Subject: Connector for our solar string cables

Hello,

We build solar modules and string cables and need a single-pole DC connector: a plug and a socket that join two cables outdoors. Fitters put it on the cable in the field with hand tools. We expect to use 2,000,000 pairs a year and want to pay no more than €0.70 a pair, without cable.

It carries 30 A at 1,500 V DC and should lose no more than 0.5 W at that current. The cables are 4 to 6 mm², with jackets of 5.5 to 7 mm. The pair hangs on its cables behind the modules for 25 years at -40 to +85 °C. It must be IP68 when joined, and no test finger may touch live metal when it is apart. Wind shakes the cables all the time, so nothing may work loose. IEC 62852 and UL 6703 apply.

A fitter should join the halves with one push of at most 50 N. After that they may come apart only with a tool. A pull of 80 N on the cables must neither part the halves nor draw a cable out. The joined pair must be no longer than 115 mm and weigh no more than 30 g.

Our module test bench plugs into both halves, so these sizes are fixed. The plus half has a round barrel of 8.0 mm, reaching 22.5 mm from its shoulder, with a 9.2 mm step over the 4.5 mm next to the shoulder. The minus half has a bore of 8.1 mm, 23 mm deep, with a mouth of 9.7 mm by 5 mm, and in it a 4 mm pin that starts at least 11.5 mm behind the face. The bench's nests take bodies of 18.8 mm. The bench neither locks nor seals, so how you do that is up to you.

Kind regards

The designer's answer:

**What the pair has to stand**

The loss limit sets the resistance: 0.5 W at 30 A is 0.5 / 30² = 0.56 milliohm from cable to cable. For the pull I size everything at 89 N, a tenth above the 80 N asked. It acts on the latches and on each contact. The cable anchorage has to work on jackets that differ by 1.5 mm in diameter.

At two million pairs a year, tools cost little per piece, while material and handwork count. So the plastic parts are injection moulded, and springs are stamped from strip. The resin is a flame-retardant polyamide 6, grade V-0, because a fault at 1,500 V must not leave the housing burning.

**Sharing 11 mm between contact and finger**

The fixed face lets the pin reach 22.5 - 11.5 = 11 mm into the barrel. That length has to serve both the electrical engagement and the depth at which the socket hides. I give 8 mm to engagement and 3 mm to the recess. The entry is 4.9 mm wide and narrows to 4.3 mm, which keeps a test finger about 2.5 mm from the socket. The pin lies 11.5 mm down its bore, about 0.7 mm beyond the finger's reach.

The simplest socket is a slotted copper tube, but copper loses its spring when it stays warm for years. A socket made wholly of beryllium copper would keep it, at a price that doesn't suit €0.70. I put the spring alloy only where it works: a band of ten leaves, 0.15 mm thick and weighing about 0.12 g, inside a plain copper socket. The leaves stand 3.56 mm apart and the 4 mm pin lifts each by 0.22 mm. Together they give 10 × 1 × 0.15 = 1.5 mm² of section, the narrowest place in the path, but only over a few millimetres.

The latch has 0.4 mm of play and each contact 0.25 mm, so engagement can fall to 7.1 mm. The leaves then still press 2.2 mm behind the pin's rounded nose.

**Copper without chips**

Turning the contacts from 5.3 mm bar would make about a third of the copper into chips. The price aim rules that out. Strip, stamped and rolled, is thrifty too, but it would bring an open seam and open crimp wings. So both contacts are cold headed from wire, with a rolled waist, a drilled sight hole and tin plating. They share a closed crimp barrel, 3.6 mm inside and 7 mm deep, so one crimping die serves both.

**Holding the contact**

The fitter crimps the contact first and pushes it in from behind, so it has to catch by itself. Moulded fingers would need no extra part, but they would have to keep their spring for 25 years in warm polyamide, which creeps. I use a stainless ring with six tongues that drop into the contact's waist. At 89 N each tongue carries 15 N. A straight strut of its section, 1.6 × 0.15 mm and 4.8 mm long, buckles at about 37 N with both ends pinned. The tongue is bent, which takes part of that margin, so its hold has to be tested.

The ring's hoop bears on the housing with about 2.7 mm², or 33 MPa. Its seat is moulded open at the rear. A hot cone then closes a bead of resin behind the ring and forms the funnel that leads the contact in.

**A latch that only a tool opens**

A threaded coupling ring can be undone by hand and isn't joined in one push. Two arms moulded on the nose housing cost no extra part. They lie beside the barrel, so they add no length. Each is 10 mm long and 6.3 mm wide, 1.55 mm thick at the root and 1.15 mm just behind the barb.

Each barb stands 0.8 mm behind its catch. Half of 89 N gives 44.5 / (1.15 × 6.3) = 6 MPa of tension. The load acts about 1 mm outside the arm's middle, which adds some 33 MPa of bending. One arm alone would see twice that, 78 MPa, too much for moist polyamide. Barb and catch are undercut by 15°, so a pull draws them together.

A side wall covers the barbs against fingers. The windows open above and below, where a two-pronged tool presses on the barbs' chamfered edges and wedges both arms inward.

**Two places for water to enter**

Between the halves, a bought 7 × 1.5 mm silicone O-ring sits in a 7.4 mm groove on the step. The mouth is 9.67 mm wide there, which leaves 1.13 mm for a cord that stretching has thinned to 1.47 mm: a squeeze of 23%. A cone of 10.6 mm leads the ring in. The wall between groove and socket is 0.92 mm.

At the cable, a plain rubber bush squeezed endwise is the cheapest gland. At 9.6 mm outside and 6.2 mm inside, it would have to lose 13% of its length just to touch a 5.5 mm jacket, and then rubber alone would hold the cable. I choose a silicone sleeve inside a ring of twelve fingers, which a cone in the nut closes by up to 1.34 mm. At the middle of the sealing land that is about 0.9 mm, if the fingers tilt from their roots. Less 0.37 mm of gaps on a 5.5 mm jacket, some 0.53 mm of the 1.7 mm wall is squeezed, nearly a third. A pilot on the finger ring also presses the seal's 2.5 mm collar into 2.0 mm, which closes the path round the outside.

Against shaking, a lock nut of some 6 mm on each half would bring the pair to the 115 mm limit. Twelve ratchet teeth on the cone add no length. They drop between the fingers, and eight keys stop the finger ring from turning. I allow 4 N·m on the nut. That is about 1.3 kN along the 15 × 1.5 mm thread and under 10 MPa of shear.

**What moulding asks**

The housings part on the plane through the axis. Pockets and latch windows open up and down, and slides form the bores from both ends. The pockets thin the corners, which saves resin and cooling time. Inside, six ribs tie the ring's seat to the outer wall. The nut's thread needs an unscrewing core; a fixed pin inside it forms the cone and teeth. The seal is compression moulded, with its parting lines off the sealing land.

**Putting it together**

The band goes into the socket and the lip is rolled over it. Each housing is pushed over its retaining ring on a mandrel and staked. The O-ring goes over the nose. Seal and finger ring follow from the rear, then the nut, left loose. In the field the fitter strips 7 mm, crimps the contact, pushes it in until it clicks, tightens the nut and joins the halves.

**Check against the brief**

- Bench sizes: met as drawn, with moulding draft, but the pin has no tolerance in hand. Barrel 8.0 mm at its root and 7.9 mm at the tip, mouth 9.7 mm narrowing to 9.62 mm, which still clears the 9.2 mm step, pin 11.5 mm behind the face, bodies 18.8 mm. As 11.5 mm is the least allowed, the pin must be shortened ahead of its shoulder by the tolerances of stop and pin before release, which takes as much from the engagement.
- Length: met, about 103 mm on 7 mm jackets, where the nuts stop a turn early.
- Mass: met, 27 g.
- Loss: estimated at 0.5 milliohm, 0.45 W; to be tested.
- 80 N pull: not shown. Moist polyamide at 85 °C can yield below the arms' 6 + 33 = 39 MPa and the 33 MPa under the retaining ring. Wider arms and a larger bearing face for the ring, or a resin that is stronger when warm, must be settled before release; latches, contacts and cable grip are then to be tested, also at 85 °C.
- 50 N push: to be tested.
- Opens only with a tool: expected, since the barbs lie behind a side wall and the windows are only 5.2 mm long; to be tested.
- Test finger: expected, with about 2.5 mm of air at the socket and 0.7 mm at the pin; to be tested.
- Cables of 4 to 6 mm² with jackets of 5.5 to 7 mm, heating at 30 A, 1,500 V, IP68, shaking, 25 years at -40 to +85 °C and both standards: to be tested.
- Price: not costed. Headed copper, the small spring band and the moulded latches serve it.

The weak spots are my own trades. The air gaps at the open ends are short, and a deeper socket would cost engagement. The arms strain by an estimated 2.9% at each joining, too close to the 3% I allow to rest on an estimate. The strain at the filleted root has to be worked out, and the arms lengthened or the barbs lowered if it is higher. The gland fingers may keep some set after closing on a thin jacket. A contact can't be taken out again, so a faulty half is cut off and replaced.

design.py (build123d, millimetres) builds the pieces and their assembly, and ends with product, the parts list, where each made piece names the folder of its shop programs. Its other words: bodies: what moves as one, the first standing still; joins: how the copies of a body hold; joints: a tree, each at 0 in the pose drawn; loose: taken away before the rest moves; flexible: thin and springy; stops: copies that meet at the end of a range; followers: pushed along until they touch; order: each copy with the way it comes from, and how far; show: about six seconds of the product at work; stands: false if it is held, hung or bolted down; set: formed after fitting; comes_out: pulls right out; bends: pressed aside as the other moves; limbs: a latch, tab or flap that bends as part of its piece; yearly: how many are made in a year; spec: the ratings, loads, sizes and flows of such a product; turn: leaves its place by turning; tools: tool points with their payload.

FILE: design.py
"""Photovoltaic cable connector pair, 1500 V DC, 30 A. Both halves lie along X, with their cable ends toward +X."""

from math import radians, sin, tan

from build123d import *


DRAFT, EDGE, LEAD_IN = 1, 0.2, 1.2
SLOPE = tan(radians(DRAFT))
CORE_SLOPE = 0.55 * SLOPE
UP_AND_DOWN = (Plane.XY, Plane.XY.rotated((180, 0, 0)))

# PV female and PV male mating faces; the barrel tapers to clear the bore
BARREL_D, BARREL_TIP_D, BARREL_L = 8.0, 7.9, 22.5
STEP_D, STEP_L = 9.2, 4.5
MOUTH_D, MOUTH_L = 9.7, 5
BORE_D, BORE_L = 8.1, 23
MOUTH_ENTRY_D, BORE_ENTRY_D = 10.6, 8.2  # cones lead the O-ring into the mouth and the barrel into the bore
TUBE_D, BODY_D, PIN_D = 12, 18.8, 4
ORING_BORE, ORING_CORD, ORING_X = 7, 1.5, -2.8
GROOVE_D, GROOVE_W, GROOVE_R = 7.4, 2, 0.5  # the mouth squeezes the O-ring by a quarter

# Both housings
FLAT_Z = 6.6
CROWN_D, CROWN_L = 15.3, 2
TROUGH_W, TROUGH_DEPTH, BLEND_R = 7.6, 1.5, 0.5
POCKET_L, POCKET_PITCH, POCKET_Y, POCKET_Z = 3.4, 4.65, 5.3, 3.1
COLLAR_D = 18.3
RECESS_D, RECESS_Y, RECESS_Z, RECESS_RIM, RECESS_R = 16.9, 2.9, 2.4, 1, 0.9
THREAD_D, PITCH, THREAD_L = 15, 1.5, 9
CASTLE_D, CASTLE_L, KEYS, KEYWAY_W = 13, 1.5, 8, 2.4  # the notched end that keeps the claw ring from turning
NECK_L = THREAD_L + CASTLE_L
SEAT_D, SEAT_L = 11.6, 3.8  # recess for the seal's collar and the claw ring's pilot
ROOM_D, SPIGOT_D, SIDE_CORING_L = 10.5, 8.3, 10  # cored room round the retaining ring's seat
GUIDES, GUIDE_W = 6, 1.4  # ribs that tie the seat to the wall, guide the contact and bear the seal
RING_SEAT_D, STOP_W, STOP_H = 6.25, 0.9, 0.3  # ridges between the tongues stop the ring's corners
BEAD_D, BEAD_L, FUNNEL_D, FUNNEL_L = 5.4, 1, 7.9, 2.1  # a hot cone forms the funnel and stakes this bead over the ring
BEAD = [(0, BEAD_D / 2), (BEAD_L, BEAD_D / 2)]

# Sleeve housing, from its face
SLEEVE_L, SLEEVE_COLLAR_X = 38.8, 33.3
SLEEVE_WAIST_X, SLEEVE_WAIST_D = 13, 16.7
SLEEVE_POCKET_X, SLEEVE_POCKETS = 15, 4
WINDOW_X, WINDOW_L, WINDOW_Y, WINDOW_SILL_Z = 6.8, 5.2, 8.55, 3
CHANNEL_IN, CHANNEL_OUT, CHANNEL_H, CHANNEL_FLARE = 5.5, 7.7, 6.7, 0.45
HOOK = tan(radians(15))  # barb and catch are undercut, so a pull draws them together
CATCH_X = WINDOW_X + (WINDOW_Y - CHANNEL_OUT) * HOOK
CORING_Y, CORING_W, CORING_H = 6.45, 1.6, 4.2  # slots that thin the side walls
PIN_X, PIN_STOP_X, PIN_GUIDE_D = 11.5, 24.2, 4.1  # the PV male face leaves the front half of the bore free

# Nose housing, from its shoulder
NOSE_L, NOSE_COLLAR_X = 16.2, 11.8
NOSE_WAIST_X, NOSE_WAIST_D = 0.5, 17.2
NOSE_POCKET_X, NOSE_POCKETS = 2.4, 2
ARM_L, ARM_H, ARM_IN, ARM_OUT, ARM_NECK_Y = 10, 6.3, 5.9, 7.45, 7.65
ARM_T, ARM_TIP_T, ARM_ROOT_R, ARM_SWING = 1.15, 0.8, 0.3, 7.5
ARM_STEP = [(-3.5, ARM_IN + 0.35), (-2, ARM_IN)]
BARB_X, BARB_Y, BARB_LAND, ARM_TIP_Y = WINDOW_X + 0.4, 8.5, 0.7, 7.7
CAM_W, CAM_H = 0.6, 1  # the barbs' edges are chamfered, so that a tool with two straight prongs presses them in
ENTRY_D, TIP_HOLE_D, SOCKET_RECESS = 4.9, 4.3, 3  # as deep as 8 of engagement allow; a test finger stays 2.5 from the socket
SOCKET_X = SOCKET_RECESS - BARREL_L

# Gland nut
NUT_L, NUT_BARREL_L, NUT_GAP = 22.3, 14.2, 0.3
TAIL_D, TAIL_X = 12.2, 18.5
RIBS, RIB_W, RIB_D = 6, 1.9, 14.5
GRIPS, GRIP_X, GRIP_R, GRIP_DEPTH = 12, 3.9, 2.4, 0.4
NUT_THREAD_L, NUT_BORE_D, CABLE_HOLE_D = 9.5, 13.2, 7.6
CONE_X, CONE_END_X = 14.9, 19.3
TOOTH_H, TOOTH_RAMP, TOOTH_BACK, TOOTH_START = 0.3, 0.45, 0.05, 22  # ratchet teeth on the cone, which drop between the claws

# Cable seal and claw ring, from the housing's end, for jackets of 5.5 to 7
SEAL_D, SEAL_L, SEAL_COLLAR_D, SEAL_COLLAR_L = 9.6, 8.2, SEAT_D + 0.2, 2.5
SEAL_MOUTH_D, SEAL_BORE_D, LAND_X, LAND_END_X = 7.3, 6.2, 4.2, 7.7
CLAWS, CLAW_L, CLAW_SLOT, CLAW_SLOT_DRAFT = 12, 8.8, 0.7, 2
CLAW_BASE_D, CLAW_BASE_L, CLAW_ROOT_D, CLAW_TIP_D, CLAW_LIP_D = 12.9, 1, 12.2, 11, 9
PILOT_L, PILOT_PLAY = 1.8, 0.1
CLAW_BORE = [(-PILOT_L, SEAL_D / 2 + 0.1), (SEAL_L, SEAL_D / 2), (SEAL_L + 0.1, CLAW_LIP_D / 2), (CLAW_L, CLAW_LIP_D / 2)]

# Contacts, from their front ends. Behind the catch both are alike: a waist, and a crimp barrel for 4 to 6 mm2
CONTACT_D, CONTACT_BORE_D, WAIST_D, WAIST_L, SHANK_L = 5.3, 5.4, 4.3, 2.6, 14
CRIMP_BORE_D, CRIMP_MOUTH_D, CRIMP_L, SIGHT_D, SIGHT_X = 3.6, 4.4, 7, 1.2, 0.8
PIN_L, PIN_CATCH, PIN_NOSE_R = PIN_STOP_X - PIN_X, 14.5, 1
SOCKET_CATCH, BAND_BORE_D, LIP_D, LIP_L = 22, 4.55, 4.15, 0.8

# Spring band and retaining ring: strips folded to a polygon, with a leaf on each side
BAND_T, BAND_SIDES, BAND_FLAT, BAND_BEND_R, BAND_HOOP_L = 0.15, 10, 1, 0.5, 1.5
LEAF_ROOT, LEAF_L, LEAF_CREST, LEAF_BOW, BAND_PLAY = 0.5, 7, 4, 0.26, 0.1
RING_T, RING_SIDES, RING_FLAT, RING_BEND_R, RING_HOOP_L = 0.15, 6, 2.2, 0.8, 2
TONGUE_W, TONGUE_ROOT, TONGUE_L, TONGUE_DROP = 1.6, 2.5, 2.3, 0.5
LEAF_X, TONGUE_X = BAND_HOOP_L + LEAF_ROOT, RING_HOOP_L + TONGUE_ROOT
BAND = (BAND_T, BAND_SIDES, BAND_FLAT, BAND_BEND_R, BAND_HOOP_L, BAND_FLAT,
        [(0, 0), (LEAF_X, 0), (LEAF_X + LEAF_CREST, -LEAF_BOW), (LEAF_X + LEAF_L, 0)])
RING = (RING_T, RING_SIDES, RING_FLAT, RING_BEND_R, RING_HOOP_L, TONGUE_W, [(0, 0), (TONGUE_X, 0), (TONGUE_X + TONGUE_L, -TONGUE_DROP)])
CLICK_PLAY = 0.25  # a contact on its stop is so far past the tongues' tips
RING_REACH = TONGUE_X + TONGUE_L + CLICK_PLAY
BAND_END = LIP_L + BAND_PLAY + LEAF_X + LEAF_L
PIN_RING_X = PIN_X + PIN_CATCH + RING_REACH
SOCKET_RING_X = SOCKET_X + SOCKET_CATCH + RING_REACH

# The contacts' fronts as headed, in (x, radius)
PIN_FRONT = [(0, 0), (0, PIN_D / 2), (PIN_L, PIN_D / 2), (PIN_L + (CONTACT_D - PIN_D) / 2, CONTACT_D / 2)]
SOCKET_BORE = [(BAND_END, 0), (BAND_END, BAND_BORE_D / 2)]

AXIS_Z = COLLAR_D / 2
NOSE_X, NOSE_Y = 21, 37
MATE_TRAVEL = 27


def turned(profile):
    """The solid of revolution of (x, radius) points about X."""
    with BuildPart() as solid:
        with BuildSketch():
            with BuildLine():
                Polyline(profile, close=True)
            make_face()
        revolve(axis=Axis.X)
    return solid.part


def housing_body(length, collar_x, waist_x, waist_d, pocket_x, pockets):
    """Grip, collar and gland thread, alike on both halves."""
    thread_end, end, wall_x = length + THREAD_L, length + NECK_L, collar_x - 0.8
    with BuildPart() as recesses:
        with BuildSketch(Plane.XY.offset(RECESS_Z)):
            with Locations(((collar_x + length) / 2, 0)):
                with GridLocations(0, 2 * RECESS_Y + BODY_D, 1, 2):
                    RectangleRounded(length - collar_x - 2 * RECESS_RIM, BODY_D, RECESS_R)
        extrude(amount=BODY_D / 2, taper=-DRAFT)
        Cylinder(RECESS_D / 2, 2 * end, rotation=(0, 90, 0), mode=Mode.SUBTRACT)
        mirror(about=Plane.XY)
    with BuildPart() as body:
        with BuildSketch():
            with BuildLine():
                waist = ThreePointArc((waist_x, BODY_D / 2), ((waist_x + collar_x) / 2, waist_d / 2), (collar_x, COLLAR_D / 2))
                Polyline(waist @ 1, (length - EDGE, COLLAR_D / 2), (length, COLLAR_D / 2 - EDGE), (length, THREAD_D / 2),
                         (thread_end - 0.6, THREAD_D / 2), (thread_end, CASTLE_D / 2), (end, CASTLE_D / 2), (end, 0), (0, 0),
                         (0, BODY_D / 2 - EDGE), (EDGE, BODY_D / 2), waist @ 0)
            make_face()
        revolve(axis=Axis.X)
        # Flats above and below
        with BuildSketch(Plane.XZ):
            Polygon((0, FLAT_Z), (wall_x, FLAT_Z), (collar_x, BODY_D / 2 + 0.2), (0, BODY_D / 2 + 0.2), align=None)
            mirror(about=Plane.XZ)
        extrude(amount=BODY_D, both=True, mode=Mode.SUBTRACT)
        # The tube lies in a trough, behind a crown at the face
        for side in UP_AND_DOWN:
            with BuildSketch(side.offset(FLAT_Z)):
                with Locations(((CROWN_L + wall_x) / 2, 0)):
                    Rectangle(wall_x - CROWN_L, TROUGH_W)
            extrude(amount=-TROUGH_DEPTH, taper=DRAFT, mode=Mode.SUBTRACT)
            fillet(body.edges(Select.LAST).filter_by(Axis.X).group_by(Axis(side.origin, side.z_dir))[0], BLEND_R)
        with BuildSketch():
            with BuildLine():
                blend = RadiusArc((wall_x - BLEND_R, TUBE_D / 2), (wall_x, TUBE_D / 2 + BLEND_R), -BLEND_R)
                Polyline(blend @ 1, (wall_x, 0), (0, 0), (0, CROWN_D / 2), (CROWN_L, CROWN_D / 2), (CROWN_L, TUBE_D / 2), blend @ 0)
            make_face()
        revolve(axis=Axis.X)
        # Pockets along the four corners
        for side in UP_AND_DOWN:
            with BuildSketch(side.offset(POCKET_Z)):
                with Locations((pocket_x + POCKET_L / 2, 0)):
                    with GridLocations(POCKET_PITCH, 2 * POCKET_Y + BODY_D, pockets, 2, align=(Align.MIN, Align.CENTER)):
                        Rectangle(POCKET_L, BODY_D)
            extrude(amount=FLAT_Z - POCKET_Z + 0.1, taper=-DRAFT, mode=Mode.SUBTRACT)
        add(recesses.part, mode=Mode.SUBTRACT)
        # Notches for the claw ring's keys
        with BuildSketch(Plane.YZ.offset(thread_end)):
            with PolarLocations(CASTLE_D / 2, KEYS, start_angle=180 / KEYS):
                Rectangle(3, KEYWAY_W)
        extrude(amount=CASTLE_L, taper=-DRAFT, mode=Mode.SUBTRACT)
    return body.part


def rear_bore(ring_x, collar_x, length, bead):
    """The hollow from the contact's catch to the cable end. bead: the bore behind the ring, as (x from there, radius)."""
    catch_x, mouth_x, end = ring_x - RING_REACH, ring_x + BEAD_L + FUNNEL_L, length + NECK_L
    hoop_x, seat_x = ring_x - RING_HOOP_L, end - SEAT_L
    with BuildPart() as hollow:
        # Coring between the guide ribs; beyond the collar it runs on only at the thick sides
        for angle in range(0, 360, 360 // GUIDES):
            floor_x = collar_x if angle % 180 else mouth_x - SIDE_CORING_L
            for x in (floor_x, seat_x):
                lean = (seat_x - x) * CORE_SLOPE
                with BuildSketch(Plane.YZ.offset(x).rotated((angle, 0, 0))):
                    Circle(ROOM_D / 2 - lean)
                    with Locations(((GUIDE_W / 2 + lean) / sin(radians(180 / GUIDES)), 0)):
                        Polygon((0, 0), *[(ROOM_D, side * ROOM_D * tan(radians(180 / GUIDES))) for side in (-1, 1)], align=None, mode=Mode.INTERSECT)
            loft()
        add(turned([(mouth_x, 0), (mouth_x, SPIGOT_D / 2), (catch_x, SPIGOT_D / 2 + (mouth_x - catch_x) * CORE_SLOPE), (catch_x, 0)]), mode=Mode.SUBTRACT)
        # The tongues' room, the ring's seat, bead and funnel, the way between the ribs, and the seal's recess
        add(turned([(catch_x, 0), (catch_x, RING_SEAT_D / 2 - (hoop_x - catch_x) * CORE_SLOPE), (hoop_x, RING_SEAT_D / 2),
                    (ring_x, RING_SEAT_D / 2), *[(ring_x + x, r) for x, r in bead],
                    (mouth_x, FUNNEL_D / 2), (seat_x, FUNNEL_D / 2 + (seat_x - mouth_x) * CORE_SLOPE),
                    (seat_x, SEAT_D / 2), (end - CASTLE_L, SEAT_D / 2), (end, SEAL_COLLAR_D / 2), (end, 0)]))
        # Ridges that stop the ring
        with BuildSketch(Plane.YZ.offset(catch_x)):
            with PolarLocations(RING_SEAT_D / 2, RING_SIDES, start_angle=180 / RING_SIDES):
                Rectangle(2 * STOP_H, STOP_W)
        extrude(amount=hoop_x - catch_x, taper=0.6, mode=Mode.SUBTRACT)
    return hollow.part


def latch_channels():
    """Their outer walls close in gently, to bend the arms with little force."""
    with BuildPart() as channels:
        for x, flare in ((0, CHANNEL_FLARE), (CATCH_X - LEAD_IN, 0), (CATCH_X + EDGE, 0)):
            inner, outer = CHANNEL_IN + x * SLOPE / 2, CHANNEL_OUT + flare
            with BuildSketch(Plane.YZ.offset(x)):
                with Locations(((inner + outer) / 2, 0)):
                    Rectangle(outer - inner, CHANNEL_H - x * SLOPE)
        loft(ruled=True)
        mirror(about=Plane.XZ)
    return channels.part


def latch_windows():
    """Windows for the release tool, behind an unbroken side wall. Their front walls are the undercut catches."""
    end, lean = WINDOW_X + WINDOW_L, WINDOW_SILL_Z * SLOPE
    with BuildPart() as windows:
        with BuildSketch():
            Polygon((CATCH_X, CHANNEL_IN), (end, CHANNEL_IN), (end, WINDOW_Y), (WINDOW_X, WINDOW_Y), (CATCH_X, CHANNEL_OUT), align=None)
        extrude(amount=WINDOW_SILL_Z, taper=-DRAFT)
        with BuildSketch(Plane.XY.offset(WINDOW_SILL_Z)):
            with Locations((WINDOW_X - lean, CHANNEL_IN - lean)):
                Rectangle(WINDOW_L + 2 * lean, BODY_D / 2, align=Align.MIN)
        extrude(amount=FLAT_Z + 0.1 - WINDOW_SILL_Z, taper=-DRAFT)
        mirror(about=Plane.XY)
        mirror(about=Plane.XZ)
    return windows.part


def make_sleeve_housing(bead=BEAD):
    with BuildPart() as sleeve:
        add(housing_body(SLEEVE_L, SLEEVE_COLLAR_X, SLEEVE_WAIST_X, SLEEVE_WAIST_D, SLEEVE_POCKET_X, SLEEVE_POCKETS))
        # Mouth, bore, the pin's guide and the stop for its shoulder
        guide, seat = [(PIN_STOP_X + (d - PIN_D) / 2, d / 2) for d in (PIN_GUIDE_D, CONTACT_BORE_D)]
        add(turned([(0, 0), (0, MOUTH_ENTRY_D / 2), (LEAD_IN, MOUTH_D / 2), (MOUTH_L, MOUTH_D / 2 - 0.04), (MOUTH_L + LEAD_IN, BORE_ENTRY_D / 2),
                    (BORE_L, BORE_D / 2), (BORE_L, PIN_GUIDE_D / 2), guide, seat, (PIN_X + PIN_CATCH, CONTACT_BORE_D / 2), (PIN_X + PIN_CATCH, 0)]),
            mode=Mode.SUBTRACT)
        add(rear_bore(PIN_RING_X, SLEEVE_COLLAR_X, SLEEVE_L, bead), mode=Mode.SUBTRACT)
        add(latch_channels(), mode=Mode.SUBTRACT)
        add(latch_windows(), mode=Mode.SUBTRACT)
        with BuildSketch(Plane.YZ.offset(WINDOW_X + WINDOW_L)):
            with GridLocations(2 * CORING_Y, 0, 2, 1):
                Rectangle(CORING_W, CORING_H)
        extrude(amount=BORE_L - WINDOW_X - WINDOW_L, taper=0.6, mode=Mode.SUBTRACT)
    return sleeve.part


def latch_arms():
    """Two arms, thicker toward their roots, with undercut barbs."""
    neck_x = -BARB_X - (BARB_Y - ARM_NECK_Y) * HOOK
    ramp = Vector(ARM_L - BARB_X - BARB_LAND, BARB_Y - ARM_TIP_Y)
    with BuildPart() as arms:
        with BuildSketch() as arm:
            Polygon((1, ARM_IN - 0.5), (1, ARM_OUT + 0.5), (0, ARM_OUT + 0.5), (0, ARM_OUT), (neck_x, ARM_NECK_Y), (-BARB_X, BARB_Y),
                    (-BARB_X - BARB_LAND, BARB_Y), (-ARM_L, ARM_TIP_Y), (-ARM_L, ARM_TIP_Y - ARM_TIP_T), (neck_x, ARM_NECK_Y - ARM_T),
                    *ARM_STEP, (0, ARM_IN), (0, ARM_IN - 0.5), align=None)
            fillet(arm.vertices().group_by(Axis.X)[-2].sort_by(Axis.Y)[1:3], ARM_ROOT_R)
        extrude(amount=ARM_H / 2, taper=DRAFT / 2)
        with BuildSketch(Plane.YZ.offset(-ARM_L)):
            with Locations((ARM_TIP_Y, ARM_H / 2)):
                Polygon((-2 * CAM_W, CAM_H), (CAM_W, -2 * CAM_H), (CAM_W, CAM_H), align=None)
        extrude(amount=ARM_L / 2, dir=ramp.normalized(), mode=Mode.SUBTRACT)
        mirror(about=Plane.XY)
        mirror(about=Plane.XZ)
    return arms.part


def make_nose_housing(bead=BEAD):
    front, back = ORING_X - GROOVE_W / 2, ORING_X + GROOVE_W / 2
    catch_x = SOCKET_X + SOCKET_CATCH
    with BuildPart() as nose:
        # Barrel, and the step with its O-ring groove
        add(turned([(-BARREL_L, 0), (-BARREL_L, BARREL_TIP_D / 2 - EDGE), (EDGE - BARREL_L, BARREL_TIP_D / 2), (-STEP_L, BARREL_D / 2),
                    (-STEP_L, STEP_D / 2 - EDGE), (EDGE - STEP_L, STEP_D / 2), (front, STEP_D / 2), (front, GROOVE_D / 2),
                    (back, GROOVE_D / 2), (back, STEP_D / 2), (1, STEP_D / 2), (1, 0)]))
        fillet(nose.edges().filter_by(GeomType.CIRCLE).group_by(SortBy.RADIUS)[0], GROOVE_R)
        add(housing_body(NOSE_L, NOSE_COLLAR_X, NOSE_WAIST_X, NOSE_WAIST_D, NOSE_POCKET_X, NOSE_POCKETS))
        add(latch_arms())
        # Entry, the step that stops the socket, and the socket's bore, whose little draft keeps the wall under the O-ring
        add(turned([(-BARREL_L, 0), (-BARREL_L, ENTRY_D / 2), (2 * EDGE - BARREL_L, ENTRY_D / 2 - EDGE), (SOCKET_X, TIP_HOLE_D / 2),
                    (SOCKET_X, CONTACT_BORE_D / 2), (catch_x, CONTACT_BORE_D / 2 + 0.1), (catch_x, 0)]), mode=Mode.SUBTRACT)
        add(rear_bore(SOCKET_RING_X, NOSE_COLLAR_X, NOSE_L, bead), mode=Mode.SUBTRACT)
    return nose.part


def make_gland_nut():
    shoulder = (NUT_BARREL_L, COLLAR_D / 2 - 0.13)
    flank = [(TAIL_D / 2 - 0.6, -RIB_W / 2 - 0.5), (RIB_D / 2, -RIB_W / 2), (COLLAR_D / 2, -RIB_W / 2)]
    cone = Vector(CONE_END_X - CONE_X, (CABLE_HOLE_D - NUT_BORE_D) / 2 + 0.05)
    with BuildPart() as tooth:
        with BuildSketch(Plane.YZ.offset(CONE_X)):
            with Locations((NUT_BORE_D / 2, 0)):
                Polygon((-TOOTH_H, 0), (TOOTH_H, -2 * TOOTH_RAMP), (TOOTH_H, 2 * TOOTH_BACK), align=None)
        extrude(amount=cone.length + 0.5, dir=cone.normalized())
    with BuildPart() as ribs:
        with BuildSketch() as outline:
            Polygon((NUT_BARREL_L, 0), (NUT_L, 0), (NUT_L, RIB_D / 2 - 0.05), (TAIL_X - 1.3, RIB_D / 2 + 0.05), shoulder, align=None)
            fillet(outline.vertices().group_by(Axis.X)[1], 5)
            fillet(outline.vertices().group_by(Axis.X)[-1].sort_by(Axis.Y)[-1], 0.5)
        revolve(axis=Axis.X)
        with BuildSketch(Plane.YZ.offset(NUT_L)):
            with PolarLocations(0, RIBS):
                Polygon(*flank, *[(r, -w) for r, w in flank[::-1]], align=None)
        extrude(amount=NUT_BARREL_L - NUT_L, taper=-DRAFT, mode=Mode.INTERSECT)
    with BuildPart() as nut:
        with BuildSketch() as outline:
            Polygon((0, 0), (NUT_L, 0), (NUT_L, TAIL_D / 2 - 0.05), (TAIL_X, TAIL_D / 2), shoulder, (0, COLLAR_D / 2), align=None)
            fillet(outline.vertices().group_by(Axis.X)[2], 1.5)
            fillet(outline.vertices().group_by(Axis.X)[-1].sort_by(Axis.Y)[-1], 0.4)
        revolve(axis=Axis.X)
        add(ribs.part)
        # Grip grooves, which run out toward the tail
        with BuildSketch(Plane.YZ.offset(GRIP_X)):
            with PolarLocations(COLLAR_D / 2 - GRIP_DEPTH + GRIP_R, GRIPS, start_angle=180 / GRIPS):
                Circle(GRIP_R)
        extrude(amount=TAIL_X - GRIP_X, taper=-0.6, mode=Mode.SUBTRACT)
        # Thread, and the cone that closes the claws
        add(turned([(0, 0), (0, THREAD_D / 2), (NUT_THREAD_L, THREAD_D / 2), (NUT_THREAD_L + 1, NUT_BORE_D / 2 + 0.05), (CONE_X, NUT_BORE_D / 2),
                    (CONE_END_X, NUT_BORE_D / 2 + cone.Y), (CONE_END_X, 0)]), mode=Mode.SUBTRACT)
        # Ratchet: the ramps ride over the claws as the nut is tightened, and the steep backs hold it
        with Locations([Rot(TOOTH_START + 360 / CLAWS * i, 0, 0) for i in range(CLAWS)]):
            add(tooth.part)
        # Cable hole
        add(turned([(CONE_X, 0), (CONE_X, CABLE_HOLE_D / 2 + 0.3), (NUT_L - 0.4, CABLE_HOLE_D / 2), (NUT_L, CABLE_HOLE_D / 2 + 0.4), (NUT_L, 0)]),
            mode=Mode.SUBTRACT)
    return nut.part


def make_claw_ring():
    """Drawn as moulded: the nut's cone bends the fingers in, by 1.4 at most, and they grip the jacket through the seal."""
    pilot = (SEAT_D - PILOT_PLAY) / 2
    with BuildPart() as claws:
        add(turned([*CLAW_BORE, (CLAW_L, CLAW_TIP_D / 2 - 0.35), (CLAW_L - 0.5, CLAW_TIP_D / 2), (CLAW_BASE_L, CLAW_ROOT_D / 2),
                    (CLAW_BASE_L, CLAW_BASE_D / 2), (0, CLAW_BASE_D / 2), (0, pilot), (-PILOT_L, pilot)]))
        with BuildSketch(Plane.YZ.offset(CLAW_BASE_L)):
            with PolarLocations(SEAL_D / 2, CLAWS):
                Rectangle(4, CLAW_SLOT)
        extrude(amount=CLAW_L, taper=-CLAW_SLOT_DRAFT, mode=Mode.SUBTRACT)
        # Keys
        with BuildSketch(Plane.YZ):
            with PolarLocations(CLAW_BASE_D / 2, KEYS, start_angle=180 / KEYS):
                Rectangle(2, KEYWAY_W - 2 * PILOT_PLAY)
            Circle(CLAW_BASE_D / 2, mode=Mode.INTERSECT)
        extrude(amount=-CASTLE_L)
    return claws.part


def make_cable_seal():
    """Drawn as moulded: the claw ring's pilot squeezes its collar into the housing, and the fingers its land onto the jacket."""
    shoulder = SEAL_COLLAR_L - SEAT_L
    return turned([(-SEAT_L, SEAL_MOUTH_D / 2), (LAND_X, SEAL_BORE_D / 2), (LAND_END_X, SEAL_BORE_D / 2), (SEAL_L, SEAL_MOUTH_D / 2),
                   (SEAL_L, SEAL_D / 2), (shoulder, SEAL_D / 2), (shoulder, SEAL_COLLAR_D / 2),
                   (2 * EDGE - SEAT_L, SEAL_COLLAR_D / 2), (-SEAT_L, SEAL_COLLAR_D / 2 - EDGE)])


def make_o_ring():
    with BuildPart() as ring:
        Torus((ORING_BORE + ORING_CORD) / 2, ORING_CORD / 2)
    return ring.part


def crimp_barrel(end):
    """The closed barrel with its bell mouth, as (x, radius)."""
    return [(end - EDGE, CONTACT_D / 2), (end, CONTACT_D / 2 - EDGE), (end, CRIMP_MOUTH_D / 2), (end - LEAD_IN / 2, CRIMP_BORE_D / 2),
            (end - CRIMP_L, CRIMP_BORE_D / 2), (end - CRIMP_L - 0.5, 0)]


def groove(start, end, d, floor_d):
    return [(start, d / 2), (start, floor_d / 2), (end, floor_d / 2), (end, d / 2)]


def contact(front, catch):
    """A contact with that front: the ring's tongues drop into its waist, and a sight hole shows the strands."""
    end = catch + SHANK_L
    with BuildPart() as body:
        add(turned([*front, *groove(catch, catch + WAIST_L, CONTACT_D, WAIST_D), *crimp_barrel(end)]))
        with Locations((end - CRIMP_L + SIGHT_X, 0, 0)):
            Cylinder(SIGHT_D / 2, CONTACT_D, align=(Align.CENTER, Align.CENTER, Align.MIN), mode=Mode.SUBTRACT)
    return body.part


def make_pin_contact():
    """Its shoulder lies between the housing's stop and the ring's tongues."""
    with BuildPart() as pin:
        add(contact(PIN_FRONT, PIN_CATCH))
        fillet(pin.edges().filter_by(GeomType.CIRCLE).sort_by(Axis.X)[0], PIN_NOSE_R)
    return pin.part


def make_socket_contact():
    """The spring band lies between the bore's floor and the rolled lip."""
    lip = [(LIP_L, BAND_BORE_D / 2), (LIP_L / 2, LIP_D / 2), (0, LIP_D / 2), (0, LIP_D / 2 + 0.3), (LIP_L, CONTACT_D / 2)]
    return contact([*SOCKET_BORE, *lip], SOCKET_CATCH)


def apothem(sides, flat, bend_r):
    return bend_r + flat / 2 / tan(radians(180 / sides))


def leafed_hoop(t, sides, flat, bend_r, length, leaf_w, leaf):
    """A strip folded to a polygon, with one corner left open. leaf: its inner face as (x, rise from the side)."""
    inner = apothem(sides, flat, bend_r)
    with BuildPart() as one_leaf:
        with BuildSketch():
            Polygon(*[(x, inner + rise) for x, rise in leaf], *[(x, inner + rise + t) for x, rise in leaf[::-1]], align=None)
        extrude(amount=leaf_w / 2, both=True)
    with BuildPart() as hoop:
        with BuildSketch(Plane.YZ) as section:
            RegularPolygon(inner + t, sides, major_radius=False, rotation=180 / sides)
            fillet(section.vertices(), bend_r + t)
            offset(amount=-t, mode=Mode.SUBTRACT)
            edges = [Vector(bend_r + 1, 0).rotate(Axis.Z, angle) for angle in (0, 360 / sides)]
            with Locations((inner - bend_r, flat / 2)):
                Polygon((0, 0), *[(e.X, e.Y) for e in edges], align=None, mode=Mode.SUBTRACT)
        extrude(amount=length)
        with Locations([Rot(360 / sides * i, 0, 0) for i in range(sides)]):
            add(one_leaf.part)
    return hoop.part


def make_spring_band():
    """Ten leaves of mill-hardened strip bow in to 3.6 across and press on the pin; their tips bear on the socket behind its lip."""
    return leafed_hoop(*BAND)


def make_retaining_ring():
    """Six tongues catch the contact; the hoop is shut in between the housing's ridges and its staked bead."""
    return leafed_hoop(*RING)


def gland_thread(male, start, length):
    return [{"male": male, "d": THREAD_D, "pitch": PITCH, "from": [start, 0, 0], "to": [start + length, 0, 0]}]


if __name__ == "__main__":
    nut, claws, seal, ring = make_gland_nut(), make_claw_ring(), make_cable_seal(), make_retaining_ring()
    minus, plus = Location((0, 0, AXIS_Z)), Location((NOSE_X, NOSE_Y, AXIS_Z))
    assembly = Compound(children=[
        minus * make_sleeve_housing(),  # Sleeve housing-1
        minus * Pos(PIN_RING_X) * Rot(0, 0, 180) * ring,  # Retaining ring-1
        minus * Pos(PIN_X) * make_pin_contact(),  # Pin contact-1
        minus * Pos(SLEEVE_L + NECK_L) * seal,  # Cable seal-1
        minus * Pos(SLEEVE_L + NECK_L) * claws,  # Claw ring-1
        minus * Pos(SLEEVE_L + NUT_GAP) * Rot(40, 0, 0) * nut,  # Gland nut-1
        plus * make_nose_housing(),  # Nose housing-1
        plus * Pos(ORING_X) * Rot(0, 90, 0) * make_o_ring(),  # O-ring-1
        plus * Pos(SOCKET_RING_X) * Rot(0, 0, 180) * ring,  # Retaining ring-2
        plus * Pos(SOCKET_X) * make_socket_contact(),  # Socket contact-1
        plus * Pos(SOCKET_X + BAND_END) * Rot(0, 0, 180) * make_spring_band(),  # Spring band-1
        plus * Pos(NOSE_L + NECK_L) * seal,  # Cable seal-2
        plus * Pos(NOSE_L + NECK_L) * claws,  # Claw ring-2
        plus * Pos(NOSE_L + NUT_GAP) * Rot(36, 0, 0) * nut,  # Gland nut-2
    ])

NUT_TURNS = [-360 * NUT_GAP / PITCH, 360 * NUT_THREAD_L / PITCH]
PULL_N, NUT_NM = 89, 4
LATCHES = [("far latch", 1), ("near latch", -1)]
FRONT, REAR = {"from": [-1, 0, 0], "travel": 25}, {"from": [1, 0, 0], "travel": 65}
product = {
    "name": "Photovoltaic cable connector pair",
    "yearly": 2000000,
    "pieces": {
        "Sleeve housing": {"folder": "sleeve_housing", "material": "PA6 V0", "finish": "#2b2523 plastic", "set": True,
                           "threads": gland_thread(True, SLEEVE_L, THREAD_L)},
        "Nose housing": {"folder": "nose_housing", "material": "PA6 V0", "finish": "#2b2523 plastic", "set": True,
                         "threads": gland_thread(True, NOSE_L, THREAD_L)},
        "Gland nut": {"folder": "gland_nut", "material": "PA6 V0", "finish": "#2b2523 plastic", "threads": gland_thread(False, 0, NUT_THREAD_L)},
        "Claw ring": {"folder": "claw_ring", "material": "PA6 V0", "finish": "#2b2523 plastic", "flexible": True},
        "Cable seal": {"folder": "cable_seal", "material": "silicone", "finish": "black rubber"},
        "Pin contact": {"folder": "pin_contact", "material": "copper ETP", "finish": "tin"},
        "Socket contact": {"folder": "socket_contact", "material": "copper ETP", "finish": "tin", "set": True},
        "Spring band": {"folder": "spring_band", "material": "beryllium copper", "finish": "tin", "flexible": True},
        "Retaining ring": {"folder": "retaining_ring", "material": "stainless spring steel 301", "finish": "stainless steel", "flexible": True},
        "O-ring": {"bought": f"ORING {ORING_BORE}x{ORING_CORD}", "material": "silicone", "finish": "#f4f4f0 plastic"},  # white silicone rubber
    },
    "bodies": {
        "sleeve half": ["Sleeve housing-1", "Retaining ring-1", "Pin contact-1", "Cable seal-1", "Claw ring-1"],
        "nose half": ["Nose housing-1", "O-ring-1", "Retaining ring-2", "Socket contact-1", "Spring band-1", "Cable seal-2", "Claw ring-2"],
        "sleeve nut": ["Gland nut-1"],
        "nose nut": ["Gland nut-2"],
    },
    "joins": [
        ["Sleeve housing-1", "Retaining ring-1", "stake"],
        ["Nose housing-1", "Retaining ring-2", "stake"],
        ["Pin contact-1", "Retaining ring-1", "snap"],
        ["Socket contact-1", "Retaining ring-2", "snap"],
        ["Socket contact-1", "Spring band-1", "stake"],  # the lip is rolled over the band, which keeps a little end play
    ],
    "joints": [
        {"name": "mate", "type": "turn-slide", "on": "sleeve half", "moves": "nose half", "at": [(NOSE_X - MATE_TRAVEL) / 2, NOSE_Y / 2, AXIS_Z],
         "axis": [1, 0, 0], "about": [0, 0, 1], "range": {"turn": [0, 180], "slide": [0, MATE_TRAVEL]}, "loose": True},
        # The nuts' teeth catch on the keyed claws. A nut reaches the collar on a jacket of 5.5, and is tight about a turn before it on one of 7
        {"name": "sleeve gland", "type": "screw", "on": "sleeve half", "moves": "sleeve nut", "at": [SLEEVE_L, 0, AXIS_Z], "axis": [1, 0, 0],
         "pitch": PITCH, "range": NUT_TURNS, "comes_out": True},
        {"name": "nose gland", "type": "screw", "on": "nose half", "moves": "nose nut", "at": [NOSE_X + NOSE_L, NOSE_Y, AXIS_Z], "axis": [1, 0, 0],
         "pitch": PITCH, "range": NUT_TURNS, "comes_out": True},
    ],
    "stops": [{"joint": "sleeve gland", "at": NUT_TURNS[0], "between": ["Gland nut-1", "Sleeve housing-1"]},
              {"joint": "nose gland", "at": NUT_TURNS[0], "between": ["Gland nut-2", "Nose housing-1"]}],
    "limbs": [{"name": name, "of": "Nose housing-1", "box": [[-ARM_L - 1, y * ARM_OUT - 2, -ARM_H], [-ARM_ROOT_R, y * ARM_OUT + 2, ARM_H]],
               "at": [NOSE_X - ARM_ROOT_R, NOSE_Y + y * (ARM_IN + ARM_OUT) / 2, AXIS_Z], "axis": [0, 0, y], "range": [0, ARM_SWING]} for name, y in LATCHES],
    "followers": [{"joint": name, "between": ["Nose housing-1", "Sleeve housing-1"], "toward": -1} for name, y in LATCHES],
    "stands": False,  # it hangs on its cables
    "bends": [["Claw ring-1", "Gland nut-1"], ["Claw ring-2", "Gland nut-2"], ["Spring band-1", "Pin contact-1"]],
    # Each housing is pushed over its ring on the staking mandrel. Each contact is crimped to its cable and pushed in last, through the loosened gland
    "order": [
        {"put": ["Retaining ring-1"]},
        {"put": ["Sleeve housing-1"], **FRONT},
        *[{"put": [copy], **REAR} for copy in ("Cable seal-1", "Claw ring-1", "Gland nut-1", "Pin contact-1")],
        {"group": "socket", "steps": [{"put": ["Spring band-1"]}, {"put": ["Socket contact-1"], **REAR}]},
        {"put": ["Retaining ring-2"], "from": [0, 0, 1], "travel": 30},
        {"put": ["Nose housing-1"], **FRONT},
        {"put": ["O-ring-1"], **FRONT},
        *[{"put": [copy], **REAR} for copy in ("Cable seal-2", "Claw ring-2", "Gland nut-2", "@socket")],
    ],
    "show": [
        {"move": {"sleeve gland": 720, "nose gland": 720}, "seconds": 1},
        {"move": {"sleeve gland": 0, "nose gland": 0}, "seconds": 1},
        {"move": {"mate.turn": 180}, "seconds": 2},
        {"move": {"mate.slide": MATE_TRAVEL}, "seconds": 2},
    ],
    "spec": {"mates": [["Nose housing-1", "PV female", [NOSE_X, NOSE_Y, AXIS_Z], [-1, 0, 0]], ["Sleeve housing-1", "PV male"]],
             "swap": {"pull": [-1, 0, 0], "grip": "Nose housing-1", "release": "near latch", "live": False, "tools": True},
             "loads": [{"on": "Pin contact-1", "newtons": PULL_N, "way": [1, 0, 0], "at": [PIN_X + PIN_CATCH + SHANK_L, 0, AXIS_Z]},
                       {"on": "Socket contact-1", "newtons": PULL_N, "way": [1, 0, 0], "at": [NOSE_X + SOCKET_X + SOCKET_CATCH + SHANK_L, NOSE_Y, AXIS_Z]},
                       *[{"on": "Nose housing-1", "newtons": PULL_N / 2, "way": [-1, 0, 0], "at": [NOSE_X - BARB_X, NOSE_Y + y * CHANNEL_OUT, AXIS_Z]}
                         for name, y in LATCHES],
                       *[{"joint": gland, "newton_metres": NUT_NM} for gland in ("sleeve gland", "nose gland")]],
             "volts": 1500, "amps": 30, "hz": 0, "ka": 0.5, "watts_lost": 0.45, "ip": 68, "grams": 27},  # IP68 mated and on cable, IP2X unmated
}
